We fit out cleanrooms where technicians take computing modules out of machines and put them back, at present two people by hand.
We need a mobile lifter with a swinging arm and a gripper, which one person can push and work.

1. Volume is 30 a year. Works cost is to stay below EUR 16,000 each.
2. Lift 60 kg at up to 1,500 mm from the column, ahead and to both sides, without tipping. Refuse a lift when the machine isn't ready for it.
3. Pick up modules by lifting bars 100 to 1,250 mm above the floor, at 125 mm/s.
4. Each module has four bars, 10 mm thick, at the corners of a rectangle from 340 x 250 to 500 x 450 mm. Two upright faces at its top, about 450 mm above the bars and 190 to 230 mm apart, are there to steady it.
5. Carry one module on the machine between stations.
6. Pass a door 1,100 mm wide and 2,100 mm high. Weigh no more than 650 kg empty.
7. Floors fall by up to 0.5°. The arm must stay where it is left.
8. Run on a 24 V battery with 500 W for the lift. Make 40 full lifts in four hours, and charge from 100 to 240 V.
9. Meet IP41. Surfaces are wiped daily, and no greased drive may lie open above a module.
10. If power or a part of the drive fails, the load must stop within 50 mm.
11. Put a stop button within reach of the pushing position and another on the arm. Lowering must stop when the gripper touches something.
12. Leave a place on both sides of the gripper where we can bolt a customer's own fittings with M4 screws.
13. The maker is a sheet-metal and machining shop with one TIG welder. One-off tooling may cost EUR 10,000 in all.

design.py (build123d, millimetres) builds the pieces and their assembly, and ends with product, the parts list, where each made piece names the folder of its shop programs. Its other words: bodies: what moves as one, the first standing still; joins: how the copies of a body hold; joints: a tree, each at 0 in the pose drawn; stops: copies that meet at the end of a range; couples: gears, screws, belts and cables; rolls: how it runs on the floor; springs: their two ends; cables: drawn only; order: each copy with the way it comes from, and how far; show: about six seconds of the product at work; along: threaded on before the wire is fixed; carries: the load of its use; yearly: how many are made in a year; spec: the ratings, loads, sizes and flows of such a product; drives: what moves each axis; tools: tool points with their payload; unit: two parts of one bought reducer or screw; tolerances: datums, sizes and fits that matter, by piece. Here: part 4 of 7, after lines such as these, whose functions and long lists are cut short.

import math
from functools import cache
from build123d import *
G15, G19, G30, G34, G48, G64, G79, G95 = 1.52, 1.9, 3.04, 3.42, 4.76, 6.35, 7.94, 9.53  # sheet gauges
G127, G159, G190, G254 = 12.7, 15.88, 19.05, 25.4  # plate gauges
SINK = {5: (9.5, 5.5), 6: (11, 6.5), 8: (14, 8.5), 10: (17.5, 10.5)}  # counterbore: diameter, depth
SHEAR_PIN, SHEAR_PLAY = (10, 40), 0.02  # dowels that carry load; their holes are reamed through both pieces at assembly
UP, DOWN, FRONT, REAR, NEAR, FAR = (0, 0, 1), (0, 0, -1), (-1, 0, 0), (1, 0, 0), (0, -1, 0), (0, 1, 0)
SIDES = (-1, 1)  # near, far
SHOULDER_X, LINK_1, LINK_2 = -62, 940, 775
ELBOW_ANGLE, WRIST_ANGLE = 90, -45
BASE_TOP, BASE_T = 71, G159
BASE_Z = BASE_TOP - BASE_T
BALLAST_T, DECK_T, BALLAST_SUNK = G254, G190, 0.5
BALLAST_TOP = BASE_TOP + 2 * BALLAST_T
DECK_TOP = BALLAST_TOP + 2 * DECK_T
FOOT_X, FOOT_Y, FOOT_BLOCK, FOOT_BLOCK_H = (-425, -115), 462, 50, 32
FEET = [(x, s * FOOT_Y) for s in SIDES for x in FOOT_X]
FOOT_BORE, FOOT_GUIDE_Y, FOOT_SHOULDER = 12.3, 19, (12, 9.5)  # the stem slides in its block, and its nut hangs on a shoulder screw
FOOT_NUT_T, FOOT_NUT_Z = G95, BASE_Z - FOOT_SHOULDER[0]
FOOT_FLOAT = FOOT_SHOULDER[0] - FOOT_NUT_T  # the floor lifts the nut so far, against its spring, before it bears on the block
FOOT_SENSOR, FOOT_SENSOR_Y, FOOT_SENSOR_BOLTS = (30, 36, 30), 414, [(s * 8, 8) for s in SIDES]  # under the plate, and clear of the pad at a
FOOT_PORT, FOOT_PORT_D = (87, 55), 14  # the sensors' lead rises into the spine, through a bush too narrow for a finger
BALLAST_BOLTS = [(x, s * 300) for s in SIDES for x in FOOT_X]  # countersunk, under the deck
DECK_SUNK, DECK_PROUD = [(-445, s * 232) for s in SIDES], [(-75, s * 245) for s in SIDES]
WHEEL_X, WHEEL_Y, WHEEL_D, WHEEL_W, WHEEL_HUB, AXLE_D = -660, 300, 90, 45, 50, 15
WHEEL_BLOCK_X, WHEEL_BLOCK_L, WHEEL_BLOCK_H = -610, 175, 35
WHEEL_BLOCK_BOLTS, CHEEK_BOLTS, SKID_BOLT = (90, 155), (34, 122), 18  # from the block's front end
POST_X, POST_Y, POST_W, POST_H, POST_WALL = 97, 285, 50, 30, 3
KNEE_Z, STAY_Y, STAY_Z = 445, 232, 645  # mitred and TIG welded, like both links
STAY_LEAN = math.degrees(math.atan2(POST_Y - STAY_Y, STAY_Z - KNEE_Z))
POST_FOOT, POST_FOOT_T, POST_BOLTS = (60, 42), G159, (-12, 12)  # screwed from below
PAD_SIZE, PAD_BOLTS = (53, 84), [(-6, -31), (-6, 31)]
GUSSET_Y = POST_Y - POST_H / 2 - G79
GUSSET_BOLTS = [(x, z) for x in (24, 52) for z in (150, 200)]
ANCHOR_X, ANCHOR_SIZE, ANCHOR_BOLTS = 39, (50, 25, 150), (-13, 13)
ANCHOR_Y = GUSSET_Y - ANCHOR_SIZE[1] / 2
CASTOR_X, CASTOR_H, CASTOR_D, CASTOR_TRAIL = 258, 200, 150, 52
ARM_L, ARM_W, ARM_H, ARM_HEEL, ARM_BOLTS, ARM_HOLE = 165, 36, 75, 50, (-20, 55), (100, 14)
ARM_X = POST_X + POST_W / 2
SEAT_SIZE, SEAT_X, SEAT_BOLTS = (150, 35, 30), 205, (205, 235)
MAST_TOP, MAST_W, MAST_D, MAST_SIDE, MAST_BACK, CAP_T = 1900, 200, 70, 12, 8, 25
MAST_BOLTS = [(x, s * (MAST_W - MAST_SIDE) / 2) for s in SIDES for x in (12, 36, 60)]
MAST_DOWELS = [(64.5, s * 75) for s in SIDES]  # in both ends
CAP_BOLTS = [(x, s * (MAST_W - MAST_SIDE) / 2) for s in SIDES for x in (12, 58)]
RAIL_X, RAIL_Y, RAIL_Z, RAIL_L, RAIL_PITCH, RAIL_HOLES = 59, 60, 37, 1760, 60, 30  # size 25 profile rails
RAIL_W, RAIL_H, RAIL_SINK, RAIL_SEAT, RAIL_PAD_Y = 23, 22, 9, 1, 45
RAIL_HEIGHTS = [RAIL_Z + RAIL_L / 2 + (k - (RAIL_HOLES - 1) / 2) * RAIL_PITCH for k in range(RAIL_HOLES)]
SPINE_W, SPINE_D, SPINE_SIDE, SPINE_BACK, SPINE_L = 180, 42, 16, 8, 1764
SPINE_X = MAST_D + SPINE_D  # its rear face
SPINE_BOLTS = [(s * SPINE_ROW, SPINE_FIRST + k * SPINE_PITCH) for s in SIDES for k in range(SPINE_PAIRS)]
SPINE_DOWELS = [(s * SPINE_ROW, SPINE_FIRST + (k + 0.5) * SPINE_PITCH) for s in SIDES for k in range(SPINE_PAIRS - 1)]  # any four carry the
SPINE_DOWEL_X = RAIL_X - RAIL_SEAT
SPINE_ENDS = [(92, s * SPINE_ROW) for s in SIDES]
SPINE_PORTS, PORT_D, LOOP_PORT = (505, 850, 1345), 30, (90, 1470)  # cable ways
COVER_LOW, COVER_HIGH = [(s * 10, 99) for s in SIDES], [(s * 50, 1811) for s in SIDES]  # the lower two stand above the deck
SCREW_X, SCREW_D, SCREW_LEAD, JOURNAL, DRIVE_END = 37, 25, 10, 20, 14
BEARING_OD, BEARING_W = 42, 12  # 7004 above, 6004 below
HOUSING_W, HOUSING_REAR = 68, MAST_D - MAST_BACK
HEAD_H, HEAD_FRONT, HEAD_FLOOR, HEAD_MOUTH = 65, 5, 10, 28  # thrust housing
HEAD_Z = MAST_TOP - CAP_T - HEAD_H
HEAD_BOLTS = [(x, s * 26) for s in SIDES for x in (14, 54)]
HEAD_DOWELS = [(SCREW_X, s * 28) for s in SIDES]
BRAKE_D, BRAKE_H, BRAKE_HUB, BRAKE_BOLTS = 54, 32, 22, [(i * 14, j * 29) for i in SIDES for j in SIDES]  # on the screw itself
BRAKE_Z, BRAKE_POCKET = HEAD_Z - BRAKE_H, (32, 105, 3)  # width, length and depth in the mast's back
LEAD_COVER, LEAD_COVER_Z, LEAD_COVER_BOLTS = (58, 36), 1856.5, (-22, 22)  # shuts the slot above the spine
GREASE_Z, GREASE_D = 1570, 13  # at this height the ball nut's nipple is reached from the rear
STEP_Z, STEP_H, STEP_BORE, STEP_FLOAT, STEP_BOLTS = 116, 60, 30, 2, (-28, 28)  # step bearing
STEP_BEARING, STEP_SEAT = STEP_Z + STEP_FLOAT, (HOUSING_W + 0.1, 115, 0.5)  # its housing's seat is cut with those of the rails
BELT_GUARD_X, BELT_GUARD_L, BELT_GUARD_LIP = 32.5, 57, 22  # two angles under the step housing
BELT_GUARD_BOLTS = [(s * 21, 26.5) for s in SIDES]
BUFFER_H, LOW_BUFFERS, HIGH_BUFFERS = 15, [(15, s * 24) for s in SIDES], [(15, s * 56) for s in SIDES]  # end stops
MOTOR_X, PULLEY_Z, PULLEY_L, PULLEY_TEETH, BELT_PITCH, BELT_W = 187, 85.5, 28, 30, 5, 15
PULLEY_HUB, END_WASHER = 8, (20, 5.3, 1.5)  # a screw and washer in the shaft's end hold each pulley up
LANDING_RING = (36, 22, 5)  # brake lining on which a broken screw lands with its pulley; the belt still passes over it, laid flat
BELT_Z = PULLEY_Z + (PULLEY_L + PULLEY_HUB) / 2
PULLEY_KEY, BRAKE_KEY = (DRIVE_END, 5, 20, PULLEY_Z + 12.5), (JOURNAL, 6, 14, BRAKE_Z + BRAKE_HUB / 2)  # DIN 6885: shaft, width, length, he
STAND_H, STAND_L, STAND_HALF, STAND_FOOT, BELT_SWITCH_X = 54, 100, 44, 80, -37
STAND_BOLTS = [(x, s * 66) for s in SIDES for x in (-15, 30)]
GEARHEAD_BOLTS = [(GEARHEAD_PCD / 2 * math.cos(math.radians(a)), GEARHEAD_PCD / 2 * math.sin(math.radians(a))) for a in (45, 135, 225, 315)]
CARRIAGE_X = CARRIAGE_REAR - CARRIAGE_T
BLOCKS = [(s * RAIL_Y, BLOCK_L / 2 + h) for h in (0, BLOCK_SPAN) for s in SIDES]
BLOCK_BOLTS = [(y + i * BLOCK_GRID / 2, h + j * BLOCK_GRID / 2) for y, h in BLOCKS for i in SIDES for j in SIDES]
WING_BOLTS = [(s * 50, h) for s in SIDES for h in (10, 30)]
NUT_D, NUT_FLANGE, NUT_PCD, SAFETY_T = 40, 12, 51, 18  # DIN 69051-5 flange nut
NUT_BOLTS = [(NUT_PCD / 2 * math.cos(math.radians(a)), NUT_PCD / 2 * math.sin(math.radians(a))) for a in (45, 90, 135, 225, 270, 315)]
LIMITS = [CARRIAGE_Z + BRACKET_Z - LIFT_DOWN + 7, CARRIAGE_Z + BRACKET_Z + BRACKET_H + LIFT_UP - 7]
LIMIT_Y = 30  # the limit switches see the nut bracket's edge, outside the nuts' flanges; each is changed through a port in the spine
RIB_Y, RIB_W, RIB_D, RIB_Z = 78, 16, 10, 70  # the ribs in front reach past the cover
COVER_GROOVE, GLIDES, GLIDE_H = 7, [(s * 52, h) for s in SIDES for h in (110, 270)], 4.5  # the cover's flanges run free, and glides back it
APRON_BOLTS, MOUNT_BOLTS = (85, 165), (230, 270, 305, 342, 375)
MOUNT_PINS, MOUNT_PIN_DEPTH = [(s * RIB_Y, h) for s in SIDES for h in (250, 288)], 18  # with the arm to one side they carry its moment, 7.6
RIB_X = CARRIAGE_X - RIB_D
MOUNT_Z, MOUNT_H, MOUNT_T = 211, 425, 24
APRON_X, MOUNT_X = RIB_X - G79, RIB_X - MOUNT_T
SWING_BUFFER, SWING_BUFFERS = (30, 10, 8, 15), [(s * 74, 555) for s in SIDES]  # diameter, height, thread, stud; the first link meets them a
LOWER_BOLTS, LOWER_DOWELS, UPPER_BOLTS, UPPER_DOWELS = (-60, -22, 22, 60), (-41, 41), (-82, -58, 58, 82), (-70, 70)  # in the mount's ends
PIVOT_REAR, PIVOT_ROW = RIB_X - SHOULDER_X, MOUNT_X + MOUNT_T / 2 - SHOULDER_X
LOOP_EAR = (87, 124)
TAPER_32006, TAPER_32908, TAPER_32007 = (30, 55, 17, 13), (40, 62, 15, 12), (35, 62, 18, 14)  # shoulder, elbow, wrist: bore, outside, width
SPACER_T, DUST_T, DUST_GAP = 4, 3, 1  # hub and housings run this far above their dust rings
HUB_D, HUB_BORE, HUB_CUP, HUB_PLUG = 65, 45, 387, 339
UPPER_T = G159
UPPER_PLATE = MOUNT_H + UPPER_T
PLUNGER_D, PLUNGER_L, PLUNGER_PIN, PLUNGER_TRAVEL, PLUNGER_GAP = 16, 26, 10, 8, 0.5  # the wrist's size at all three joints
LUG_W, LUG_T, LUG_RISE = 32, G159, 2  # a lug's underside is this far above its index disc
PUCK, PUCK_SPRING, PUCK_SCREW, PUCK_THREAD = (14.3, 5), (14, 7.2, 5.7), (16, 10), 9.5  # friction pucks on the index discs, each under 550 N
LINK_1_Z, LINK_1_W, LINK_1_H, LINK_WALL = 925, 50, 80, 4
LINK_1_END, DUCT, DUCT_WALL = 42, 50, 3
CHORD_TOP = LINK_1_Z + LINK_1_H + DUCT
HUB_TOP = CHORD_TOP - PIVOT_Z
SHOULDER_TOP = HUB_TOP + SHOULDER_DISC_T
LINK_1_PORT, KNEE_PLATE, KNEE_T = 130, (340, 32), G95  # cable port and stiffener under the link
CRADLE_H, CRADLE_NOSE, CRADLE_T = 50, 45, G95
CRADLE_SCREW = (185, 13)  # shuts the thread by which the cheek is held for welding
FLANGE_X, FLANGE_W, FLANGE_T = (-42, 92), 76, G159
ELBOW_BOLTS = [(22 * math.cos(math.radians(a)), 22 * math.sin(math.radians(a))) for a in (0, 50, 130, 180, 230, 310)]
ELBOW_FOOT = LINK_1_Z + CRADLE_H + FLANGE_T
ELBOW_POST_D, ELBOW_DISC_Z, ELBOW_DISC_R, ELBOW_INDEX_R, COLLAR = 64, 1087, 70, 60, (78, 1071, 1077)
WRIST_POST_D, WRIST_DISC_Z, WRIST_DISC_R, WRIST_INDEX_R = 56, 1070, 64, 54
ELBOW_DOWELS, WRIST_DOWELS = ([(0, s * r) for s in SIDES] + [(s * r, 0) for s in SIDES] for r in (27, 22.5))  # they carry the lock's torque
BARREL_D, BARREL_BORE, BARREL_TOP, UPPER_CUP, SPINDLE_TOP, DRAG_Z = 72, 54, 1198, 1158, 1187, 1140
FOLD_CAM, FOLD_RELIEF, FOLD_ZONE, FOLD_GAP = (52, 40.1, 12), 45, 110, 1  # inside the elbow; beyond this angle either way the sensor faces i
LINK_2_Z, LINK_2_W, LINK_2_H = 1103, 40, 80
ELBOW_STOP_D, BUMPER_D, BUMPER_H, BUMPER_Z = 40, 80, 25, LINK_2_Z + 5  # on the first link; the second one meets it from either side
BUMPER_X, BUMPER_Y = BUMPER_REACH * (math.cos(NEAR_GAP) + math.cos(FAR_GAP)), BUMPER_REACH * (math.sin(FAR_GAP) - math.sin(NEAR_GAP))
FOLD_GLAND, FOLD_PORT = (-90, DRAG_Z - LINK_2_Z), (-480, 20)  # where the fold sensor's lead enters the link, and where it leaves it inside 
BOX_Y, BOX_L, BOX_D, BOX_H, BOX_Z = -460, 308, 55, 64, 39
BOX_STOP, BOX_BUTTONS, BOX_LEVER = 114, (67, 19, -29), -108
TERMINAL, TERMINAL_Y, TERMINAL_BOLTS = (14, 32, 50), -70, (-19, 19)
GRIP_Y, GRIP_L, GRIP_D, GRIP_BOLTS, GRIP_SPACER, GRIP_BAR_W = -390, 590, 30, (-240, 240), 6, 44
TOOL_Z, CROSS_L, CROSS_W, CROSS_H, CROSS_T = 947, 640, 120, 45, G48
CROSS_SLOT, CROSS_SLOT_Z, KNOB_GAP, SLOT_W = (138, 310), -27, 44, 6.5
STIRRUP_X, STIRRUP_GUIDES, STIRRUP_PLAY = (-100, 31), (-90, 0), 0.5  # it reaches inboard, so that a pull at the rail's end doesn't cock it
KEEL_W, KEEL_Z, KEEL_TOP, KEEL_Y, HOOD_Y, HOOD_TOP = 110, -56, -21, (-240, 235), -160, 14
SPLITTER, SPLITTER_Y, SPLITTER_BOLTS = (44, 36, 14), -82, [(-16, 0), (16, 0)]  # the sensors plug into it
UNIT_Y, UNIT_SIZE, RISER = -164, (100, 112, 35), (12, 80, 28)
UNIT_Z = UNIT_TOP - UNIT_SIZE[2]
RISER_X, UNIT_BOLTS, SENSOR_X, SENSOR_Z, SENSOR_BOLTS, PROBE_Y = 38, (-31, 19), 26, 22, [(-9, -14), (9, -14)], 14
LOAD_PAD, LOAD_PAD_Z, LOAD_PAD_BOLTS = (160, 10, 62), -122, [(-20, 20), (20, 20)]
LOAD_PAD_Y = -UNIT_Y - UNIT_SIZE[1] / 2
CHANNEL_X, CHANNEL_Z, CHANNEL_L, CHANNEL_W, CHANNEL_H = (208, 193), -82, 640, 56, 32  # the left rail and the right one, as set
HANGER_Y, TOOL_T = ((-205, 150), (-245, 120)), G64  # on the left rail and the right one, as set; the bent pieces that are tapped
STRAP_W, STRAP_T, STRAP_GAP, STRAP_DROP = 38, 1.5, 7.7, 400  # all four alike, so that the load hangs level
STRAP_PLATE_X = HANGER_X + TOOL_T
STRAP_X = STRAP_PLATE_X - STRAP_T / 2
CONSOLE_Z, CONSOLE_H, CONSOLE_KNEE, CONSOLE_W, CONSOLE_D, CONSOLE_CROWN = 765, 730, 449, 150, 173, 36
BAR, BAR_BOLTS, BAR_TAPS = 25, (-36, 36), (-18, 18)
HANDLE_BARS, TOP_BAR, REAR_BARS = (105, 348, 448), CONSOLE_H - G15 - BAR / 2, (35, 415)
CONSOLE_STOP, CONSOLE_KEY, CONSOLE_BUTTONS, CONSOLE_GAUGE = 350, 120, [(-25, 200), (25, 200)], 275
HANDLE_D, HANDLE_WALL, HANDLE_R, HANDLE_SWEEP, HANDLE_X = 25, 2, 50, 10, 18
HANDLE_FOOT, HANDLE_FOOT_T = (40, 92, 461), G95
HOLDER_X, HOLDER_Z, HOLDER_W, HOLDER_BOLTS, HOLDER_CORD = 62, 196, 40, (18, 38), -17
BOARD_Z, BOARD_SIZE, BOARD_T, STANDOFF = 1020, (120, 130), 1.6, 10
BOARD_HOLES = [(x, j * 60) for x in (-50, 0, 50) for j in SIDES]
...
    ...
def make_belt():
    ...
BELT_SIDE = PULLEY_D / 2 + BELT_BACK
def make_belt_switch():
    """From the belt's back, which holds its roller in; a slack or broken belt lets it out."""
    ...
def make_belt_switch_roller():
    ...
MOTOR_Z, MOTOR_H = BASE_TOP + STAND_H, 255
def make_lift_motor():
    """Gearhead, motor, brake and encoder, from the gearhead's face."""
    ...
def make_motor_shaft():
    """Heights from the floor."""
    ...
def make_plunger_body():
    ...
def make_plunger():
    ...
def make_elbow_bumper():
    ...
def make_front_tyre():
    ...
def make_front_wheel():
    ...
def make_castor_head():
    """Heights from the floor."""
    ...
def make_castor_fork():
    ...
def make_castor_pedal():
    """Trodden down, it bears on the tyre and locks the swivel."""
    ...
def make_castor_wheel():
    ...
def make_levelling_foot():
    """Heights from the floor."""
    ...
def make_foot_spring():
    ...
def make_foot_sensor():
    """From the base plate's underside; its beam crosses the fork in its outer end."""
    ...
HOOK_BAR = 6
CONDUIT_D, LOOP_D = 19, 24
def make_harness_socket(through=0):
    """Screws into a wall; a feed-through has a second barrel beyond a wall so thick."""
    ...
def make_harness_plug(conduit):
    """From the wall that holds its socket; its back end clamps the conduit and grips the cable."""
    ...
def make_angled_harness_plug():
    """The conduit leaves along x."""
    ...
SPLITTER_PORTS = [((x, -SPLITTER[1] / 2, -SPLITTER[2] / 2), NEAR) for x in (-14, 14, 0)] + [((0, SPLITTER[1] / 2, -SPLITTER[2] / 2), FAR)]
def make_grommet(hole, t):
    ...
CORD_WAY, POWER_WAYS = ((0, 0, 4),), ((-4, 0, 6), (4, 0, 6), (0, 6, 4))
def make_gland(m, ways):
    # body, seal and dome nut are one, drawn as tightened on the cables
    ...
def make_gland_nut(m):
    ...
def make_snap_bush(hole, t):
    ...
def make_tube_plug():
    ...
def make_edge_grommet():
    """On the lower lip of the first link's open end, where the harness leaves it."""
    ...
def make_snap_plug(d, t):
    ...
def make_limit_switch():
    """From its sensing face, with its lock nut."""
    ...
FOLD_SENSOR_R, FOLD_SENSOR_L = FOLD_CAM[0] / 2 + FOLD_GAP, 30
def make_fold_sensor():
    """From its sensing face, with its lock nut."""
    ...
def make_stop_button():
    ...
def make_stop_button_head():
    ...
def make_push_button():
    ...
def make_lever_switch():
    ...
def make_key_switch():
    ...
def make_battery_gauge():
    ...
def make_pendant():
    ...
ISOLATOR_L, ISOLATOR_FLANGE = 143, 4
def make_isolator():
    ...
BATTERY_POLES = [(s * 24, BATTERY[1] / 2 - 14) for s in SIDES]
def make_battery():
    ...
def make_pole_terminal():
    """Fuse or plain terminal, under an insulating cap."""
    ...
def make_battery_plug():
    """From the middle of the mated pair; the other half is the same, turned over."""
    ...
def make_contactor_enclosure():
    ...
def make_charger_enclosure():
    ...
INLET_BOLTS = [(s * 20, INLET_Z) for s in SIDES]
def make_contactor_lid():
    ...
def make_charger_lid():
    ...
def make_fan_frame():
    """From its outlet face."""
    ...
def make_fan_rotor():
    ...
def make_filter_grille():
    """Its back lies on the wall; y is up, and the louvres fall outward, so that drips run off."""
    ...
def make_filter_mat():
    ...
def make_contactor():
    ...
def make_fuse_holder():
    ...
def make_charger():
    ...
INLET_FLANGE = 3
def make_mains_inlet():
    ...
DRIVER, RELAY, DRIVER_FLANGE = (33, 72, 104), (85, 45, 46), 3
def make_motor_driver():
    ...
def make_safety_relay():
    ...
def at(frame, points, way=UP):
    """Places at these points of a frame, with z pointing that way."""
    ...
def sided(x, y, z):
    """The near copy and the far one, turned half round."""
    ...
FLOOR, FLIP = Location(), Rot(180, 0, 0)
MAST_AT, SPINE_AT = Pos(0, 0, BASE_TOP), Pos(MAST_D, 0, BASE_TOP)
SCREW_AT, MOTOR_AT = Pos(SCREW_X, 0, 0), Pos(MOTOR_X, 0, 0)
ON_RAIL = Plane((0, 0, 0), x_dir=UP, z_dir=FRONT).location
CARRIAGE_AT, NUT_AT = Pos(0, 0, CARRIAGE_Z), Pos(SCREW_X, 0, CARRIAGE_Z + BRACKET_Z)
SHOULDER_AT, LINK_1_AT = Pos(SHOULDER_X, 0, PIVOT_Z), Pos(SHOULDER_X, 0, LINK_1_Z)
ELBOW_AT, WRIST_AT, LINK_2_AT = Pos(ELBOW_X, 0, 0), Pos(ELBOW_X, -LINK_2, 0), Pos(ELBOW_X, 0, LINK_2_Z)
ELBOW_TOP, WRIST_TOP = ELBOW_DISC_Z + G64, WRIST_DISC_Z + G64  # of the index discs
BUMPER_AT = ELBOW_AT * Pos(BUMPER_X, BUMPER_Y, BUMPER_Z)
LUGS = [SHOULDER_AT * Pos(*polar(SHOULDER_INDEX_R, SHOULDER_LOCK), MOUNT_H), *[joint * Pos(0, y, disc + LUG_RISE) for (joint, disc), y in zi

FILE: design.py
PLUNGERS = [place * Pos(0, 0, PLUNGER_GAP + PLUNGER_L - rise) for place, rise in zip(LUGS, (MOUNT_H - SHOULDER_TOP, LUG_RISE, LUG_RISE))]
PUCKS = at(SHOULDER_AT, on_z(SHOULDER_PUCKS, SHOULDER_TOP)) + at(ELBOW_AT, on_z(ELBOW_PUCKS, ELBOW_TOP))
BOX_AT, GRIP_AT = LINK_2_AT * Pos(-LINK_2_W / 2, BOX_Y, BOX_Z), LINK_2_AT * Pos(0, GRIP_Y, -G95)
GRIP_DROP = GRIP_SPACER + GRIP_D / 2
TOOL_AT = WRIST_AT * Pos(0, 0, TOOL_Z) * Rot(0, 0, WRIST_ANGLE)
UNIT_AT = TOOL_AT * Pos(0, UNIT_Y, UNIT_Z)
SENSORS = [UNIT_AT * Pos(s * SENSOR_X, -UNIT_SIZE[1] / 2, SENSOR_Z) for s in SIDES]
PADS = [TOOL_AT * Pos(0, UNIT_Y + UNIT_SIZE[1] / 2, LOAD_PAD_Z), TOOL_AT * Pos(0, LOAD_PAD_Y, LOAD_PAD_Z) * Rot(0, 0, 180)]
SPLITTER_AT = TOOL_AT * Pos(0, SPLITTER_Y, KEEL_Z)
SENSOR_PLUGS = [at(SPLITTER_AT, [port], face)[0] for port, face in SPLITTER_PORTS]
RAILS = [TOOL_AT * Pos(s * x, -STIRRUP_PLAY / 2, 0) for s, x in zip(SIDES, CHANNEL_X)]  # left, right
RAIL_TURNS = (180, 0)
STIRRUPS = [rail * Rot(0, 0, turn) for rail, turn in zip(RAILS, RAIL_TURNS)]
STRIPS = [stirrup * Pos(0, s * STIRRUP_Y, CROSS_SLOT_Z) * turn for stirrup in STIRRUPS for s, turn in zip(SIDES, (FLIP, FLOOR))]
HANGERS = [rail * Pos(0, y, CHANNEL_Z) * Rot(0, 0, turn) for rail, turn, places in zip(RAILS, RAIL_TURNS, HANGER_Y) for y in places]
HOOKS = [hanger * Pos(STRAP_X - STRAP_GAP / 2, 0, (STRAP_T + HOOK_BAR) / 2 - STRAP_DROP) for hanger in HANGERS]
CLAMP_X, END_PLATE_X, KEEPER_Z = STRAP_PLATE_X - 2 * STRAP_T + 0.4 - G64, CHANNEL_W / 2 - G30, 45
WHEELS = at(FLOOR, [(WHEEL_X, s * WHEEL_Y, WHEEL_D / 2) for s in SIDES], FAR)
CHEEK_Y = WHEEL_HUB / 2 + G79
CASTORS = [Pos(CASTOR_X, s * POST_Y, 0) * Rot(0, 0, turn) for s, turn in zip(SIDES, (-90, 0))]
CASTOR_WHEELS = [at(castor, [(CASTOR_TRAIL, 0, CASTOR_D / 2)], FAR)[0] for castor in CASTORS]
CONSOLE_AT, DRIVE_AT, BATTERY_AT = Pos(SPINE_X, 0, CONSOLE_Z), Pos(SPINE_X, 0, DRIVE_Z), Pos(SPINE_X, 0, BATTERY_BOX_Z)
HANDLES = [CONSOLE_AT * Pos(HANDLE_X + 2, s * (CONSOLE_W + HANDLE_FOOT_T) / 2, 0) * Rot(0, 0, s * (90 - HANDLE_SWEEP)) for s in SIDES]
HOLDER_AT = CONSOLE_AT * Pos(HOLDER_X, -CONSOLE_W / 2, HOLDER_Z)
BOARD_AT = Plane((SPINE_X, 0, BOARD_Z), x_dir=FAR, z_dir=REAR).location
BATTERIES = [BATTERY_AT * Pos(BATTERY_X, s * BATTERY_Y, SHELF_Z) * Rot(0, 0, turn) for s, turn in zip(SIDES, (180, 0))]
CASES = [Pos(CASE_X, CASE_Y, z) for z in CASE_Z]
LID_X = CASE_SIZE[0] - CASE_LID
BATTERY_PLUGS = sided(SPINE_X + BATTERY_PLUG_AT[0], BATTERY_PLUG_AT[1], BATTERY_BOX_Z + SHELF_Z + BATTERY_PLUG[2] / 2)
TOP_GLANDS = [BATTERY_AT * Pos(*port, BATTERY_BOX_H + G15) for port in TOP_PORTS]
GRILLES = [CASES[1] * Plane(origin, x_dir=way, z_dir=face).location for origin, way, face in (((CASE_SIZE[0], 0, FAN_Z), FAR, REAR), ((VENT_X, CASE_SIZE[1] / 2, VENT_Z), FRONT, FAR))]
FAN_AT = GRILLES[0] * Pos(0, 0, -CASE_WALL - FAN_T)
FOOT_AXES = [Pos(x, y, 0) * Rot(0, 0, 180 if y > 0 else 0) for x, y in FEET]
FOOT_SENSORS = [foot * Pos(0, FOOT_Y - FOOT_SENSOR_Y, BASE_Z) for foot in FOOT_AXES]
BELT_SWITCH_AT = Plane((MOTOR_X + BELT_SWITCH_X, BELT_SIDE, BELT_Z), x_dir=UP, z_dir=FAR).location
RELAY_PLACE, TERMINAL_AT = Pos(SPINE_X, *RELAY_AT), BOX_AT * Pos(0, TERMINAL_Y, 0) * Rot(0, 0, 180)
MAST_SOCKET = Plane((LOOP_PORT[0], SPINE_W / 2, BASE_TOP + LOOP_PORT[1]), x_dir=DOWN, z_dir=FAR).location
EAR_TOP, EAR_UNDER, LINK_SOCKET = SHOULDER_AT * Pos(*LOOP_EAR, UPPER_PLATE), SHOULDER_AT * Pos(*LOOP_EAR, MOUNT_H) * FLIP, LINK_1_AT * Pos(-LINK_1_PORT, 0, 0) * FLIP

if __name__ == "__main__":
    assembly = Compound(children=[
        # ---- base
        Pos(0, 0, BASE_Z) * make_base_plate(),  # Base plate-1
        Pos(*FOOT_PORT, BASE_TOP) * make_snap_bush(FOOT_PORT_D, BASE_T),  # Base bush-1
        SCREW_AT * Pos(0, 0, BASE_TOP) * make_washer(*LANDING_RING),  # Landing ring-1
        *[place * make_foot_sensor() for place in FOOT_SENSORS],  # Foot sensor
        *[place * make_cap_screw(4, 40) for sensor in FOOT_SENSORS for place in at(sensor, on_z(FOOT_SENSOR_BOLTS, -FOOT_SENSOR[2]), DOWN)],  # Foot sensor screw
        *[foot * Pos(0, 0, BASE_Z) * make_foot_block() for foot in FOOT_AXES],  # Foot block
        *[Pos(x, y, 0) * make_levelling_foot() for x, y in FEET],  # Levelling foot
        *[foot * Pos(0, 0, FOOT_NUT_Z) * make_foot_nut() for foot in FOOT_AXES],  # Foot nut
        *[foot * Pos(0, 0, BASE_Z - FOOT_FLOAT) * make_foot_spring() for foot in FOOT_AXES],  # Foot spring
        *[foot * Pos(0, FOOT_GUIDE_Y, BASE_Z) * FLIP * make_guide_screw(*FOOT_SHOULDER) for foot in FOOT_AXES],  # Foot guide screw, thread lock
        Pos(0, 0, BASE_TOP) * make_lower_counterweight(),  # Lower counterweight-1
        Pos(0, 0, BASE_TOP + BALLAST_T) * make_upper_counterweight(),  # Upper counterweight-1
        *[place * make_countersunk_screw(10, 65) for place in frames(on_z(BALLAST_BOLTS, BALLAST_TOP - BALLAST_SUNK), UP)],  # Counterweight screw
        Pos(0, 0, BALLAST_TOP) * make_lower_deck(),  # Lower deck-1
        Pos(0, 0, BALLAST_TOP + DECK_T) * make_upper_deck(),  # Upper deck-1
        *[place * make_cap_screw(10, 45) for place in frames(on_z(DECK_SUNK, DECK_TOP - SINK[10][1]), UP)],  # Front deck screw
        *[place * make_cap_screw(10, 55) for place in frames(on_z(DECK_PROUD, DECK_TOP), UP)],  # Rear deck screw
        *[Pos(WHEEL_BLOCK_X, s * WHEEL_Y, BASE_Z) * make_wheel_block() for s in SIDES],  # Wheel block
        *[place * make_cap_screw(10, 35) for place in frames([(WHEEL_BLOCK_X + x, s * WHEEL_Y, BASE_Z - WHEEL_BLOCK_H + SINK[10][1]) for s in SIDES for x in WHEEL_BLOCK_BOLTS], DOWN)],  # Wheel block screw
        *[Pos(WHEEL_BLOCK_X + SKID_BOLT, s * WHEEL_Y, BASE_Z) * make_nut(8, 13, 6.8) for s in SIDES],  # Bumper nut
        *[Pos(WHEEL_BLOCK_X + SKID_BOLT, s * WHEEL_Y, BASE_Z + 8) * make_skid_bolt() for s in SIDES],  # Bumper bolt
        *[Pos(WHEEL_X, s * WHEEL_Y + i * (CHEEK_Y - G79 / 2), WHEEL_D / 2) * make_wheel_cheek() for i in SIDES for s in SIDES],  # Wheel cheek
        *[place * make_button_screw(10, 25) for i in SIDES for place in frames([(WHEEL_BLOCK_X + x, s * WHEEL_Y + i * CHEEK_Y, BASE_Z - WHEEL_BLOCK_H / 2) for s in SIDES for x in CHEEK_BOLTS], (0, i, 0))],  # Cheek screw
        *[place * make_wheel_axle() for place in WHEELS],  # Wheel axle
        *[place * make_washer(18, 6.4, 1.6) for i in SIDES for place in frames([(WHEEL_X, s * WHEEL_Y + i * CHEEK_Y, WHEEL_D / 2) for s in SIDES], (0, i, 0))],  # Axle washer
        *[place * make_button_screw(6, 12) for i in SIDES for place in frames([(WHEEL_X, s * WHEEL_Y + i * (CHEEK_Y + 1.6), WHEEL_D / 2) for s in SIDES], (0, i, 0))],  # Axle screw, thread lock
        *[place * make_front_wheel() for place in WHEELS],  # Front wheel
        *[place * make_front_tyre() for place in WHEELS],  # Front tyre
        # ---- braces and castors
        *[Pos(POST_X, s * POST_Y, BASE_TOP) * make_brace_foot() for s in SIDES],  # Brace foot
        *[place * make_brace_post() for place in sided(POST_X, POST_Y, BASE_TOP + POST_FOOT_T)],  # Brace post
        *[place * make_post_sleeve() for place in frames([(ARM_X, s * POST_Y, CASTOR_H + h) for s in SIDES for h in ARM_BOLTS], FRONT)],  # Post sleeve
        *[place * Rot(-STAY_LEAN, 0, 0) * make_brace_stay() for place in sided(POST_X, POST_Y, KNEE_Z)],  # Brace stay
        *[place * Rot(-90, 0, 0) * make_brace_tie() for place in sided(POST_X, STAY_Y, STAY_Z)],  # Brace tie
        *[Pos(POST_X, s * (SPINE_W + G64) / 2, STAY_Z) * make_brace_pad() for s in SIDES],  # Brace pad
        *[Pos(0, s * (GUSSET_Y + G79 / 2), DECK_TOP) * make_gusset() for s in SIDES],  # Gusset
        *[Pos(ANCHOR_X, s * ANCHOR_Y, BASE_TOP) * make_anchor_block() for s in SIDES],  # Anchor block
        *[place * make_cap_screw(10, 35) for place in frames([(ANCHOR_X + x, s * ANCHOR_Y, BASE_Z) for s in SIDES for x in ANCHOR_BOLTS], DOWN)],  # Anchor screw
        *[place * make_cap_screw(10, 30) for place in frames([(POST_X + x, s * POST_Y, BASE_Z) for s in SIDES for x in POST_BOLTS], DOWN)],  # Brace foot screw
        *[place * make_button_screw(8, 30) for s in SIDES for place in frames(on_y(GUSSET_BOLTS, s * (GUSSET_Y + G79)), (0, s, 0))],  # Gusset screw
        *[place * make_cap_screw(6, 20) for s in SIDES for place in frames([(POST_X + x, s * (SPINE_W / 2 + G64), STAY_Z + z) for x, z in PAD_BOLTS], (0, s, 0))],  # Brace pad screw
        *[Pos(ARM_X, s * POST_Y, CASTOR_H) * make_castor_arm() for s in SIDES],  # Castor arm
        *[place * make_button_screw(8, 70) for place in frames([(ARM_X - POST_W, s * POST_Y, CASTOR_H + h) for s in SIDES for h in ARM_BOLTS], FRONT)],  # Castor arm screw
        *[place * make_castor_head() for place in CASTORS],  # Castor head
        *[place * make_castor_fork() for place in CASTORS],  # Castor fork
        *[place * make_castor_pedal() for place in CASTORS],  # Castor pedal
        *[place * make_castor_wheel() for place in CASTOR_WHEELS],  # Castor wheel
        # ---- mast
        MAST_AT * make_mast(),  # Mast-1
        *[Pos(x, y, z - 12) * make_dowel(6, 24) for z in (BASE_TOP, MAST_TOP - CAP_T) for x, y in MAST_DOWELS],  # Mast dowel
        *[place * make_cap_screw(6, 30) for place in frames(on_z(MAST_BOLTS, BASE_Z), DOWN)],  # Mast screw
        *[place * make_cap_screw(8, 35) for place in frames(on_z(SPINE_ENDS, BASE_Z), DOWN)],  # Spine foot screw
        *[MAST_AT * Pos(RAIL_X, s * RAIL_Y, RAIL_Z + RAIL_L / 2) * ON_RAIL * make_profile_rail() for s in SIDES],  # Profile rail
        *[place * make_cap_screw(6, 22) for place in at(MAST_AT, [(RAIL_X - RAIL_H + RAIL_SINK, s * RAIL_Y, h) for s in SIDES for h in RAIL_HEIGHTS], FRONT)],  # Rail screw
        *[place * make_limit_switch() for place in frames([(HOUSING_REAR, LIMIT_Y, z) for z in LIMITS], REAR)],  # Limit switch
        SPINE_AT * make_spine(),  # Spine-1
        *[place * make_cap_screw(6, 45) for place in at(MAST_AT, on_x(SPINE_BOLTS, SPINE_X - SINK[6][1]), REAR)],  # Spine screw, thread lock
        *[place * make_dowel(*SHEAR_PIN) for place in at(MAST_AT, on_x(SPINE_DOWELS, SPINE_DOWEL_X), REAR)],  # Spine dowel
        *[place * make_snap_plug(PORT_D, SPINE_BACK) for place in frames([(SPINE_X, LIMIT_Y, LIMITS[1]), (SPINE_X, 0, GREASE_Z)], REAR)],  # Port plug
        SPINE_AT * Pos(0, 0, SPINE_L) * make_spine_cap(),  # Spine cap-1
        *[place * make_button_screw(5, 10) for place in at(MAST_AT, on_z(SPINE_ENDS, SPINE_L + G30))],  # Spine cap screw
        Pos(MAST_D, 0, LEAD_COVER_Z) * make_lead_cover(),  # Lead cover-1
        *[place * make_button_screw(4, 8) for place in frames([(MAST_D + G15, y, LEAD_COVER_Z) for y in LEAD_COVER_BOLTS], REAR)],  # Lead cover screw
        *[place * make_harness_socket() for place in (MAST_SOCKET, LINK_SOCKET)],  # Harness socket
        MAST_SOCKET * make_angled_harness_plug(),  # Angled harness plug-1
        make_loop_guard(),  # Loop guard-1
        *[place * make_button_screw(5, 10) for place in frames(on_y(LOOP_GUARD_BOLTS, SPINE_W / 2 + G30), FAR)],  # Loop guard screw
        Pos(0, 0, MAST_TOP - CAP_T) * make_mast_cap(),  # Mast cap-1
        *[place * make_cap_screw(5, 30) for place in frames(on_z(CAP_BOLTS + HEAD_BOLTS, MAST_TOP - SINK[5][1]), UP)],  # Mast cap screw
        MAST_AT * make_mast_cover(),  # Mast cover-1
        *[place * make_button_screw(4, 8) for place in at(MAST_AT, on_x(COVER_LOW + COVER_HIGH, 0), FRONT)],  # Mast cover screw
        # ---- lift drive
        Pos(0, 0, HEAD_Z) * make_thrust_housing(),  # Thrust housing-1
        *[Pos(x, y, HEAD_Z + HEAD_H - 6) * make_dowel(5, 12) for x, y in HEAD_DOWELS],  # Housing dowel
        SCREW_AT * Pos(0, 0, BRAKE_Z) * make_brake_stator(),  # Screw brake-1
        SCREW_AT * Pos(0, 0, BRAKE_Z) * make_brake_rotor(),  # Screw brake rotor-1
        *[place * make_cap_screw(4, 12) for place in at(SCREW_AT, on_z(BRAKE_BOLTS, HEAD_Z - BRAKE_EAR), DOWN)],  # Brake screw, thread lock
        SCREW_AT * make_key(BRAKE_KEY),  # Brake key-1
        SCREW_AT * Pos(0, 0, BRAKE_Z + BRAKE_HUB) * make_screw_spacer(),  # Screw spacer-1
        SCREW_AT * Pos(0, 0, SCREW_HEAD - SHIM[2]) * make_washer(*SHIM),  # Brake shim-1
        SCREW_AT * Pos(0, 0, HEAD_Z + HEAD_FLOOR) * make_load_cell(),  # Load cell-1
        *[SCREW_AT * Pos(0, 0, SCREW_HEAD + k * BEARING_W) * make_outer_ring() for k in (0, 1)],  # Thrust bearing outer ring
        *[SCREW_AT * Pos(0, 0, SCREW_HEAD + k * BEARING_W) * make_inner_ring() for k in (0, 1)],  # Thrust bearing inner ring
        SCREW_AT * Pos(0, 0, SCREW_NUT) * make_bearing_sleeve(),  # Bearing sleeve-1
        SCREW_AT * Pos(0, 0, SCREW_NUT + SLEEVE[2]) * make_washer(41, 34.5, WAVE_ROOM + WAVE_PRESS),  # Wave washer-1
        SCREW_AT * Pos(0, 0, SCREW_NUT) * make_ring_nut(JOURNAL, 32, 6),  # Thrust lock nut-1
        Pos(0, 0, STEP_Z) * make_step_housing(),  # Step housing-1
        *[place * make_cap_screw(6, 20) for place in frames([(MAST_D, y, STEP_Z + STEP_H / 2) for y in STEP_BOLTS], REAR)],  # Step housing screw
        *[Pos(BELT_GUARD_X, 0, 0) * Rot(0, 0, turn) * make_belt_guard() for turn in (180, 0)],  # Belt guard
        *[place * make_button_screw(4, 8) for place in frames([(BELT_GUARD_X + x, s * y, STEP_Z - G15) for s in SIDES for x, y in BELT_GUARD_BOLTS], DOWN)],  # Belt guard screw
        SCREW_AT * Pos(0, 0, STEP_BEARING) * make_outer_ring(),  # Step bearing outer ring-1
        SCREW_AT * Pos(0, 0, STEP_BEARING) * make_inner_ring(),  # Step bearing inner ring-1
        SCREW_AT * Pos(0, 0, STEP_BEARING - 1.2) * make_circlip(),  # Circlip-1
        *[place * make_buffer(*END_BUFFER) for place in frames(on_z(LOW_BUFFERS, STEP_Z + STEP_H), UP) + frames(on_z(HIGH_BUFFERS, MAST_TOP - CAP_T), DOWN)],  # Buffer
        SCREW_AT * make_ball_screw(),  # Ball screw-1
        *[place * make_key(PULLEY_KEY) for place in (SCREW_AT, MOTOR_AT)],  # Key
        *[place * Pos(0, 0, PULLEY_Z) * make_pulley() for place in (SCREW_AT, MOTOR_AT)],  # Pulley
        *[place * make_pulley_screw() for place in frames([(x, DRIVE_END / 2, PULLEY_Z + PULLEY_HUB / 2) for x in (SCREW_X, MOTOR_X)], FAR)],  # Pulley set screw
        *[place * Pos(0, 0, PULLEY_Z) * FLIP * make_washer(*END_WASHER) for place in (SCREW_AT, MOTOR_AT)],  # Pulley washer
        *[place * Pos(0, 0, PULLEY_Z - END_WASHER[2]) * FLIP * make_button_screw(5, 12) for place in (SCREW_AT, MOTOR_AT)],  # Pulley end screw, thread lock
        Pos((SCREW_X + MOTOR_X) / 2, 0, BELT_Z) * make_belt(),  # Timing belt-1
        BELT_SWITCH_AT * make_belt_switch(),  # Belt switch-1
        BELT_SWITCH_AT * make_belt_switch_roller(),  # Belt switch roller-1
        MOTOR_AT * Pos(0, 0, BASE_TOP) * make_motor_stand(),  # Motor stand-1
        *[place * make_cap_screw(6, 16) for place in at(MOTOR_AT, on_z(STAND_BOLTS, BASE_TOP + G48))],  # Motor stand screw, thread lock
        MOTOR_AT * Pos(0, 0, MOTOR_Z) * make_lift_motor(),  # Lift motor-1
        MOTOR_AT * make_motor_shaft(),  # Motor shaft-1
        *[place * make_cap_screw(5, 12) for place in at(MOTOR_AT, on_z(GEARHEAD_BOLTS, MOTOR_Z - G48), DOWN)],  # Motor screw, thread lock
        # ---- drive cover and batteries
        DRIVE_AT * make_drive_wall(),  # Drive wall-1
        *[place * make_button_screw(5, 10) for place in at(DRIVE_AT, on_x(DRIVE_BOLTS, G30), REAR)],  # Drive wall screw
        DRIVE_AT * make_drive_hood(),  # Drive hood-1

        *[DRIVE_AT * Pos(0, 0, DRIVE_H + G15 / 2) * turn * make_hood_wing() for turn in (FLIP, FLOOR)],  # Hood wing
        *[place * make_clinch_nut(4) for place in at(DRIVE_AT, on_x(HOOD_BOLTS, 0), FRONT)],  # Drive hood nut
        *[place * make_button_screw(4, 8) for place in at(DRIVE_AT, on_x(HOOD_BOLTS, G30 + G15), REAR)],  # Drive hood screw
        BATTERY_AT * make_battery_box(),  # Battery box-1
        *[place * make_button_screw(5, 10) for place in at(BATTERY_AT, on_x(BATTERY_BOLTS, G30), REAR)],  # Battery box screw
        BATTERY_AT * Pos(SHELF_X, 0, SHELF_Z) * make_battery_shelf(),  # Battery shelf-1
        *[place * make_button_screw(5, 8) for s in SIDES for place in at(BATTERY_AT, [(SHELF_X + x, s * CABINET_W / 2, SHELF_Z - SHELF_DROP) for x in SHELF_BOLTS], (0, s, 0))],  # Shelf screw
        *[place * make_clinch_nut(5) for s in SIDES for place in at(BATTERY_AT, [(SHELF_X + x, s * (CABINET_W / 2 - 2 * G30), SHELF_Z - SHELF_DROP) for x in SHELF_BOLTS], (0, -s, 0))],  # Shelf nut
        *[place * make_battery() for place in BATTERIES],  # Battery
        *[battery * Pos(*BATTERY_POLES[1], BATTERY[2] + 4) * make_pole_terminal() for battery in BATTERIES],  # Pole fuse
        *[battery * Pos(*BATTERY_POLES[0], BATTERY[2] + 4) * make_pole_terminal() for battery in BATTERIES],  # Pole terminal
        *[place * make_battery_plug() for place in BATTERY_PLUGS],  # Battery socket
        *[place * FLIP * make_battery_plug() for place in BATTERY_PLUGS],  # Battery plug
        BATTERY_AT * Pos(BATTERY_X, 0, SHELF_Z + BATTERY[2]) * make_battery_clamp(),  # Battery clamp-1
        *[BATTERY_AT * Pos(BATTERY_X, s * TIE_ROD_Y, SHELF_Z + BATTERY[2] + 10) * make_tie_rod() for s in SIDES],  # Tie rod
        *[place * make_nut(6, 10, 5.2) for z, way in ((-G30, DOWN), (BATTERY[2] + G19, UP)) for place in at(BATTERY_AT, [(BATTERY_X, s * TIE_ROD_Y, SHELF_Z + z) for s in SIDES], way)],  # Tie rod nut
        *[BATTERY_AT * Pos(x, 0, h) * make_door_bar() for x, h in DOOR_BARS],  # Door bar
        *[place * make_button_screw(5, 12) for s in SIDES for place in at(BATTERY_AT, on_y(DOOR_BARS, s * CABINET_W / 2), (0, s, 0))],  # Door bar screw
        BATTERY_AT * Pos(CABINET_D, 0, 0) * make_battery_door(),  # Battery door-1
        *[place * make_button_screw(4, 8) for place in at(BATTERY_AT, on_x(DOOR_BOLTS, CABINET_D + G15), REAR)],  # Battery door screw
        BATTERY_AT * make_battery_top(),  # Battery top-1
        *[place * make_button_screw(5, 10) for place in at(BATTERY_AT, on_x(TOP_BOLTS, G15), REAR)],  # Battery top screw
        TOP_GLANDS[0] * make_gland(CORD_GLAND, CORD_WAY),  # Cord gland-1
        TOP_GLANDS[0] * Pos(0, 0, -G15) * FLIP * make_gland_nut(CORD_GLAND),  # Cord gland nut-1
        TOP_GLANDS[1] * make_gland(POWER_GLAND, POWER_WAYS),  # Power gland-1
        TOP_GLANDS[1] * Pos(0, 0, -G15) * FLIP * make_gland_nut(POWER_GLAND),  # Power gland nut-1
        *[place * make_grommet(GROMMET, G30) for place in at(BATTERY_AT, on_x([BOX_PORT], 0), FRONT) + at(BATTERY_AT, [(SHELF_X + SHELF_PORT, 0, SHELF_Z)])],  # Box grommet
        at(BATTERY_AT, [(G30, 0, SPINE_PORTS[0] + BASE_TOP - BATTERY_BOX_Z)], REAR)[0] * make_snap_bush(PORT_D, G30 + SPINE_BACK),  # Box bush-1
        *[place * make_snap_bush(PORT_D, SPINE_BACK) for place in at(MAST_AT, [(SPINE_X, 0, h) for h in SPINE_PORTS[1:]], REAR)],  # Spine bush
        Pos(SPINE_X, *ISOLATOR_AT) * make_isolator(),  # Battery isolator-1
        *[place * make_cap_screw(5, 12) for place in frames([(SPINE_X + ISOLATOR_FLANGE, ISOLATOR_AT[0], ISOLATOR_AT[1] + z) for z in ISOLATOR_BOLTS], REAR)],  # Isolator screw, thread lock
        # ---- grey enclosures
        Pos(SEAT_X, -POST_Y, CASTOR_H + ARM_H) * make_enclosure_seat(),  # Enclosure seat-1
        Pos(CASE_X, CASE_Y, CASE_BRACKET_Z) * make_enclosure_bracket(),  # Enclosure bracket-1
        *[Pos(x, -POST_Y, CASE_BRACKET_Z + CASE_BRACKET_T) * make_button_screw(6, 45) for x in SEAT_BOLTS],  # Seat screw
        frames([(ARM_X, CASE_STAY_Y, STAY_Z)], REAR)[0] * make_enclosure_stay(),  # Enclosure stay-1
        frames([(CASE_X, CASE_STAY_Y, STAY_Z)], REAR)[0] * make_button_screw(6, 16),  # Stay screw-1
        CASES[0] * make_contactor_enclosure(),  # Contactor enclosure-1
        CASES[0] * Pos(CASE_WALL, 0, 0) * make_contactor(),  # Main contactor-1
        CASES[0] * Pos(CASE_WALL, 0, 0) * make_fuse_holder(),  # Main fuse-1
        at(CASES[0], [(-CASE_BRACKET_T, *CASE_PORT[1:])], FRONT)[0] * make_grommet(GROMMET, CASE_BRACKET_T + CASE_WALL),  # Enclosure grommet-1
        CASES[0] * Pos(LID_X, 0, 0) * make_contactor_lid(),  # Contactor lid-1
        CASES[1] * make_charger_enclosure(),  # Charger enclosure-1
        CASES[1] * Pos(CASE_WALL, 0, 0) * make_charger(),  # Charger-1
        at(CASES[1], [(CASE_PORT[0], CASE_SIZE[1] / 2, CASE_PORT[2])], FAR)[0] * make_grommet(SMALL_GROMMET, CASE_WALL),  # Charger grommet-1
        CASES[1] * Pos(LID_X, 0, 0) * make_charger_lid(),  # Charger lid-1
        CASES[1] * Pos(CASE_SIZE[0], 0, 0) * make_mains_inlet(),  # Mains inlet-1
        *[place * make_countersunk_screw(3, 10) for place in at(CASES[1], on_x(INLET_BOLTS, CASE_SIZE[0] + INLET_FLANGE), REAR)],  # Inlet screw
        *[place * make_nut(3, 5.5, 2.4) for place in at(CASES[1], on_x(INLET_BOLTS, CASE_SIZE[0] - CASE_WALL), FRONT)],  # Inlet nut
        FAN_AT * make_fan_frame(),  # Charger fan-1
        FAN_AT * make_fan_rotor(),  # Charger fan rotor-1
        *[place * make_filter_grille() for place in GRILLES],  # Filter grille
        *[place * make_filter_mat() for place in GRILLES],  # Filter mat
        *[place * make_button_screw(4, 25) for place in at(GRILLES[0], on_z(FAN_BOLTS, GRILLE_T))],  # Fan screw
        *[place * make_button_screw(4, 20) for place in at(GRILLES[1], on_z(FAN_BOLTS, GRILLE_T))],  # Grille screw
        *[place * make_lock_nut(4) for grille, grip in zip(GRILLES, (CASE_WALL + FAN_FLANGE, CASE_WALL)) for place in at(grille, on_z(FAN_BOLTS, -grip), DOWN)],  # Grille nut
        *[place * make_button_screw(5, 20) for place in frames([(CASE_X - CASE_BRACKET_T, CASE_Y + y, z) for y, z in CASE_HOLES], FRONT)],  # Enclosure screw
        *[place * make_cap_screw(4, 12) for case in CASES for place in at(case, on_x(CASE_SCREWS, LID_X + 4), REAR)],  # Lid screw
        # ---- console
        *[place * make_standoff() for place in at(BOARD_AT, on_z(BOARD_HOLES, 0))],  # Standoff
        BOARD_AT * Pos(0, 0, STANDOFF) * make_logic_board(),  # Logic board-1
        *[place * make_cap_screw(3, 6) for place in at(BOARD_AT, on_z(BOARD_HOLES, STANDOFF + BOARD_T))],  # Board screw
        Pos(SPINE_X, 0, DRIVER_Z) * make_motor_driver(),  # Motor driver-1
        *[place * make_cap_screw(4, 10) for place in at(Pos(SPINE_X, 0, DRIVER_Z), on_x(DRIVER_BOLTS, DRIVER_FLANGE), REAR)],  # Driver screw, thread lock
        RELAY_PLACE * make_safety_relay(),  # Safety relay-1
        *[place * make_cap_screw(4, 10) for place in at(RELAY_PLACE, on_x(RELAY_BOLTS, DRIVER_FLANGE), REAR)],  # Relay screw, thread lock
        *[CONSOLE_AT * Pos(x, 0, h) * make_console_bar() for x, h in [(BAR / 2, h) for h in HANDLE_BARS] + CONSOLE_SCREWS],  # Console bar
        *[place * make_cap_screw(6, 35) for place in at(CONSOLE_AT, [(BAR, y, h) for y in BAR_BOLTS for h in (*HANDLE_BARS, TOP_BAR)], REAR)],  # Console bar screw
        *[CONSOLE_AT * Pos(0, s * (CONSOLE_W - G64) / 2, 0) * make_console_side() for s in SIDES],  # Console side
        *[place * make_button_screw(6, 16) for s in SIDES for place in at(CONSOLE_AT, on_y(CONSOLE_SCREWS, s * CONSOLE_W / 2), (0, s, 0))],  # Console side screw
        CONSOLE_AT * make_console_cover(),  # Console cover-1
        *[place * make_button_screw(5, 10) for place in at(CONSOLE_AT, [(CONSOLE_D, y, h) for y in BAR_TAPS for h in REAR_BARS], REAR) + at(CONSOLE_AT, [(BAR / 2, 0, CONSOLE_H)])],  # Console cover screw
        *[CONSOLE_AT * Pos(0, s * (CONSOLE_W + HANDLE_FOOT_T) / 2, 0) * make_handle_foot() for s in SIDES],  # Handle foot
        *[place * make_handle() for place in HANDLES],  # Handle
        *[place * make_button_screw(6, 30) for s in SIDES for place in at(CONSOLE_AT, [(BAR / 2, s * (CONSOLE_W / 2 + HANDLE_FOOT_T), h) for h in HANDLE_BARS], (0, s, 0))],  # Handle screw
        HOLDER_AT * make_pendant_holder(),  # Pendant holder-1
        *[place * make_button_screw(4, 6) for place in at(HOLDER_AT, [(0, -G15, h) for h in HOLDER_BOLTS], NEAR)],  # Holder screw
        *[place * make_button_screw(4, 6) for place in at(CONSOLE_AT, [(HOLDER_X, CONSOLE_W / 2, HOLDER_Z + h) for h in HOLDER_BOLTS], FAR)],  # Blanking screw
        HOLDER_AT * Pos(0, HOLDER_CORD, G15) * make_pendant(),  # Pendant-1
        at(CONSOLE_AT, [(CONSOLE_D, 0, CONSOLE_KEY)], REAR)[0] * make_key_switch(),  # Key switch-1
        at(CONSOLE_AT, [(CONSOLE_D, 0, CONSOLE_GAUGE)], REAR)[0] * make_battery_gauge(),  # Battery gauge-1
        at(CONSOLE_AT, [(CONSOLE_D - G15, 0, CONSOLE_GAUGE)], FRONT)[0] * make_ring_nut(52, 60, 6),  # Gauge nut-1
        # ---- controls: the console's, then the arm's
        *[place * make_stop_button() for place in at(CONSOLE_AT, [(CONSOLE_D, 0, CONSOLE_STOP)], REAR) + at(BOX_AT, [(-BOX_D, BOX_STOP, 0)], FRONT)],  # Emergency stop
        *[place * make_stop_button_head() for place in at(CONSOLE_AT, [(CONSOLE_D, 0, CONSOLE_STOP)], REAR) + at(BOX_AT, [(-BOX_D, BOX_STOP, 0)], FRONT)],  # Emergency stop head
        *[place * make_push_button() for place in at(CONSOLE_AT, on_x(CONSOLE_BUTTONS, CONSOLE_D), REAR) + at(BOX_AT, [(-BOX_D, y, 0) for y in BOX_BUTTONS], FRONT)],  # Push button
        at(BOX_AT, [(-BOX_D, BOX_LEVER, 0)], FRONT)[0] * make_lever_switch(),  # Lever switch-1
        *[place * make_ring_nut(16, 20, 4) for place in at(CONSOLE_AT, [(CONSOLE_D - G15, 0, CONSOLE_STOP)], FRONT) + at(BOX_AT, [(G15 - BOX_D, y, 0) for y in (BOX_STOP, BOX_LEVER)], REAR)],  # Small panel nut
        *[place * make_ring_nut(22, 28, 3.5) for place in at(CONSOLE_AT, on_x([(0, CONSOLE_KEY), *CONSOLE_BUTTONS], CONSOLE_D - G15), FRONT) + at(BOX_AT, [(G15 - BOX_D, y, 0) for y in BOX_BUTTONS], REAR)],  # Panel nut
        # ---- carriage
        *[CARRIAGE_AT * Pos(RAIL_X, y, h) * ON_RAIL * make_rail_block() for y, h in BLOCKS],  # Rail block
        CARRIAGE_AT * Pos(CARRIAGE_X, 0, 0) * make_carriage(),  # Carriage-1
        *[place * make_cap_screw(6, 16) for place in at(CARRIAGE_AT, on_x(BLOCK_BOLTS, CARRIAGE_X + SINK[6][1]), FRONT)],  # Block screw
        NUT_AT * make_nut_bracket(),  # Nut bracket-1
        *[place * make_cap_screw(6, 20) for place in at(NUT_AT, on_x(WING_BOLTS, CARRIAGE_X + SINK[6][1] - SCREW_X), FRONT)],  # Bracket screw
        NUT_AT * make_ball_nut(),  # Ball nut-1
        NUT_AT * Pos(0, 0, -NUT_FLANGE) * make_safety_nut(),  # Safety nut-1
        *[place * make_cap_screw(6, 45) for place in at(NUT_AT, on_z(NUT_BOLTS, -NUT_FLANGE - SAFETY_T), DOWN)],  # Ball nut screw
        *[place * make_buffer(*GLIDE) for place in at(CARRIAGE_AT, on_x(GLIDES, CARRIAGE_X), FRONT)],  # Cover glide
        CARRIAGE_AT * Pos(APRON_X, 0, 0) * make_apron(),  # Apron-1
        *[place * make_button_screw(6, 20) for place in at(CARRIAGE_AT, [(APRON_X, s * RIB_Y, h) for s in SIDES for h in APRON_BOLTS], FRONT)],  # Apron screw
        CARRIAGE_AT * Pos(MOUNT_X, 0, MOUNT_Z) * make_shoulder_mount(),  # Shoulder mount-1
        *[place * make_cap_screw(8, 40) for place in at(CARRIAGE_AT, [(MOUNT_X + SINK[8][1], s * RIB_Y, h) for s in SIDES for h in MOUNT_BOLTS], FRONT)],  # Long mount screw, thread lock
        *[place * make_dowel(*SHEAR_PIN) for place in at(CARRIAGE_AT, on_x(MOUNT_PINS, RIB_X + MOUNT_PIN_DEPTH), FRONT)],  # Mount dowel
        *[place * make_buffer(*SWING_BUFFER) for place in at(CARRIAGE_AT, on_x(SWING_BUFFERS, MOUNT_X), FRONT)],  # Swing buffer
        # ---- shoulder
        SHOULDER_AT * Pos(0, 0, -G190) * make_lower_pivot_plate(),  # Lower pivot plate-1
        SHOULDER_AT * Pos(0, 0, MOUNT_H) * make_upper_pivot_plate(),  # Upper pivot plate-1
        *[SHOULDER_AT * Pos(PIVOT_ROW, y, z - 12) * make_dowel(8, 24) for z, row in ((0, LOWER_DOWELS), (MOUNT_H, UPPER_DOWELS)) for y in row],  # Pivot dowel
        *[place * make_cap_screw(8, 35) for place in at(SHOULDER_AT, [(PIVOT_ROW, y, -G190) for y in LOWER_BOLTS], DOWN)],  # Lower pivot screw
        *[place * make_cap_screw(8, 30) for place in at(SHOULDER_AT, [(PIVOT_ROW, y, UPPER_PLATE) for y in UPPER_BOLTS])],  # Upper pivot screw
        EAR_TOP * make_harness_socket(UPPER_T),  # Harness feed-through-1
        EAR_TOP * make_harness_plug(CONDUIT_D),  # Harness plug-1
        *[place * make_harness_plug(LOOP_D) for place in (EAR_UNDER, LINK_SOCKET)],  # Swing loop plug
        SHOULDER_AT * make_shoulder_shaft(),  # Shoulder shaft-1
        SHOULDER_AT * Pos(0, 0, -G190) * FLIP * make_washer(30, 10.5, 2.5),  # Shaft washer-1
        SHOULDER_AT * Pos(0, 0, -G190 - 2.5) * FLIP * make_cap_screw(10, 20),  # Shaft screw, thread lock-1
        SHOULDER_AT * make_shoulder_spacer(),  # Shoulder spacer-1
        SHOULDER_AT * make_shoulder_dust_ring(),  # Shoulder dust ring-1
        *[SHOULDER_AT * place * make_cone(TAPER_32006) for place in (Pos(0, 0, SPACER_T + TAPER_32006[2]) * FLIP, Pos(0, 0, HUB_CUP))],  # Shoulder bearing cone
        *[SHOULDER_AT * place * make_cup(TAPER_32006) for place in (Pos(0, 0, SPACER_T + TAPER_32006[2]) * FLIP, Pos(0, 0, HUB_CUP))],  # Shoulder bearing cup
        SHOULDER_AT * Pos(0, 0, SHAFT_NUT) * make_ring_nut(30, 45, 7),  # Shoulder lock nut-1
        SHOULDER_AT * Pos(0, 0, UPPER_PLATE) * make_ring_nut(JOURNAL, 32, 6),  # Shaft nut-1
        # ---- first link
        SHOULDER_AT * make_shoulder_hub(),  # Shoulder hub-1
        LINK_1_AT * make_first_link_tube(),  # First link tube-1
        *[LINK_1_AT * Pos(0, s * (LINK_1_W - KNEE_T) / 2, 0) * make_knee_plate() for s in SIDES],  # Knee plate
        LINK_1_AT * Pos(0, 0, LINK_1_H + DUCT / 2) * make_top_chord(),  # Top chord-1
        Plane((SHOULDER_X + DUCT_END, 0, LINK_1_Z + LINK_1_H + DUCT / 2), x_dir=UP, z_dir=FRONT).location * make_tube_plug(),  # Tube plug-1
        LINK_1_AT * Pos(LINK_1_END - LINK_1, 0, 0) * make_edge_grommet(),  # Edge grommet-1
        SHOULDER_AT * Pos(0, 0, HUB_TOP) * make_shoulder_disc(),  # Shoulder disc-1
        at(SHOULDER_AT, [(0, -HUB_D / 2, HUB_PLUG)], NEAR)[0] * make_set_screw(12, 10),  # Grease plug, thread lock-1
        *[ELBOW_AT * Pos(0, s * (LINK_1_W + CRADLE_T) / 2, LINK_1_Z) * make_cradle_cheek() for s in SIDES],  # Cradle cheek
        *[place * make_button_screw(5, 8) for s in SIDES for place in at(ELBOW_AT * Pos(0, 0, LINK_1_Z), on_y([CRADLE_SCREW], s * (LINK_1_W / 2 + CRADLE_T)), (0, s, 0))],  # Cradle screw
        ELBOW_AT * Pos(-CRADLE_NOSE + 3, 0, LINK_1_Z) * make_cradle_end(),  # Cradle end-1
        ELBOW_AT * Pos(0, 0, ELBOW_FOOT - FLANGE_T) * make_elbow_flange(),  # Elbow flange-1
        ELBOW_AT * Pos(0, 0, ELBOW_FOOT) * make_elbow_post(),  # Elbow post-1
        *[place * make_cap_screw(8, 30) for place in at(ELBOW_AT, on_z(ELBOW_BOLTS, ELBOW_FOOT - FLANGE_T), DOWN)],  # Elbow post screw
        ELBOW_AT * Pos(0, 0, ELBOW_DISC_Z) * make_elbow_disc(),  # Elbow disc-1
        ELBOW_AT * Pos(BUMPER_X, 0, CHORD_TOP) * make_elbow_stop(),  # Elbow stop-1
        BUMPER_AT * make_elbow_bumper(),  # Elbow bumper-1
        BUMPER_AT * Pos(0, 0, BUMPER_H) * make_washer(30, 10.5, 2.5),  # Elbow bumper washer-1
        BUMPER_AT * Pos(0, 0, BUMPER_H + 2.5) * make_button_screw(10, 45),  # Elbow bumper screw, thread lock-1
        # ---- locks and bearings: shoulder, elbow, wrist
        *[place * make_plunger_body() for place in PLUNGERS],  # Index plunger body
        *[place * make_plunger() for place in PLUNGERS],  # Index plunger
        *[place * Pos(0, 0, LUG_T) * make_plunger_nut() for place in LUGS],  # Plunger nut
        *[place * make_friction_puck() for place in PUCKS],  # Friction puck
        *[place * Pos(0, 0, PUCK[1]) * make_puck_spring() for place in PUCKS],  # Puck spring
        *[place * Pos(0, 0, PUCK[1] + PUCK_SPRING[2] + PUCK_SCREW[1]) * make_set_screw(*PUCK_SCREW) for place in PUCKS],  # Puck screw, thread lock
        at(WRIST_AT, [(TAPER_32007[0] / 2, 0, DRAG_Z)], REAR)[0] * make_drag_screw(),  # Drag screw-1
        ELBOW_AT * Pos(0, 0, DRAG_Z - FOLD_CAM[2] / 2) * make_fold_cam(),  # Fold cam-1
        at(ELBOW_AT, [(0, -TAPER_32908[0] / 2 - 5, DRAG_Z)], NEAR)[0] * make_set_screw(4, 5),  # Cam set screw, thread lock-1
        at(ELBOW_AT, [(FOLD_SENSOR_R, 0, DRAG_Z)], REAR)[0] * make_fold_sensor(),  # Fold sensor-1
        at(LINK_2_AT, on_x([FOLD_GLAND], LINK_2_W / 2), REAR)[0] * make_gland(CORD_GLAND, CORD_WAY),  # Link gland-1
        at(LINK_2_AT, on_x([FOLD_PORT], -LINK_2_W / 2), FRONT)[0] * make_grommet(SMALL_GROMMET, LINK_WALL),  # Link grommet-1
        *[place * make_dowel(5, 12) for place in at(ELBOW_AT, on_z(ELBOW_DOWELS, ELBOW_DISC_Z - 6)) + at(TOOL_AT, on_z(WRIST_DOWELS, WRIST_DISC_Z - TOOL_Z - 6))],  # Disc dowel
        ELBOW_AT * Pos(0, 0, ELBOW_TOP) * make_elbow_spacer(),  # Elbow spacer-1
        ELBOW_AT * Pos(0, 0, ELBOW_TOP) * make_elbow_dust_ring(),  # Elbow dust ring-1
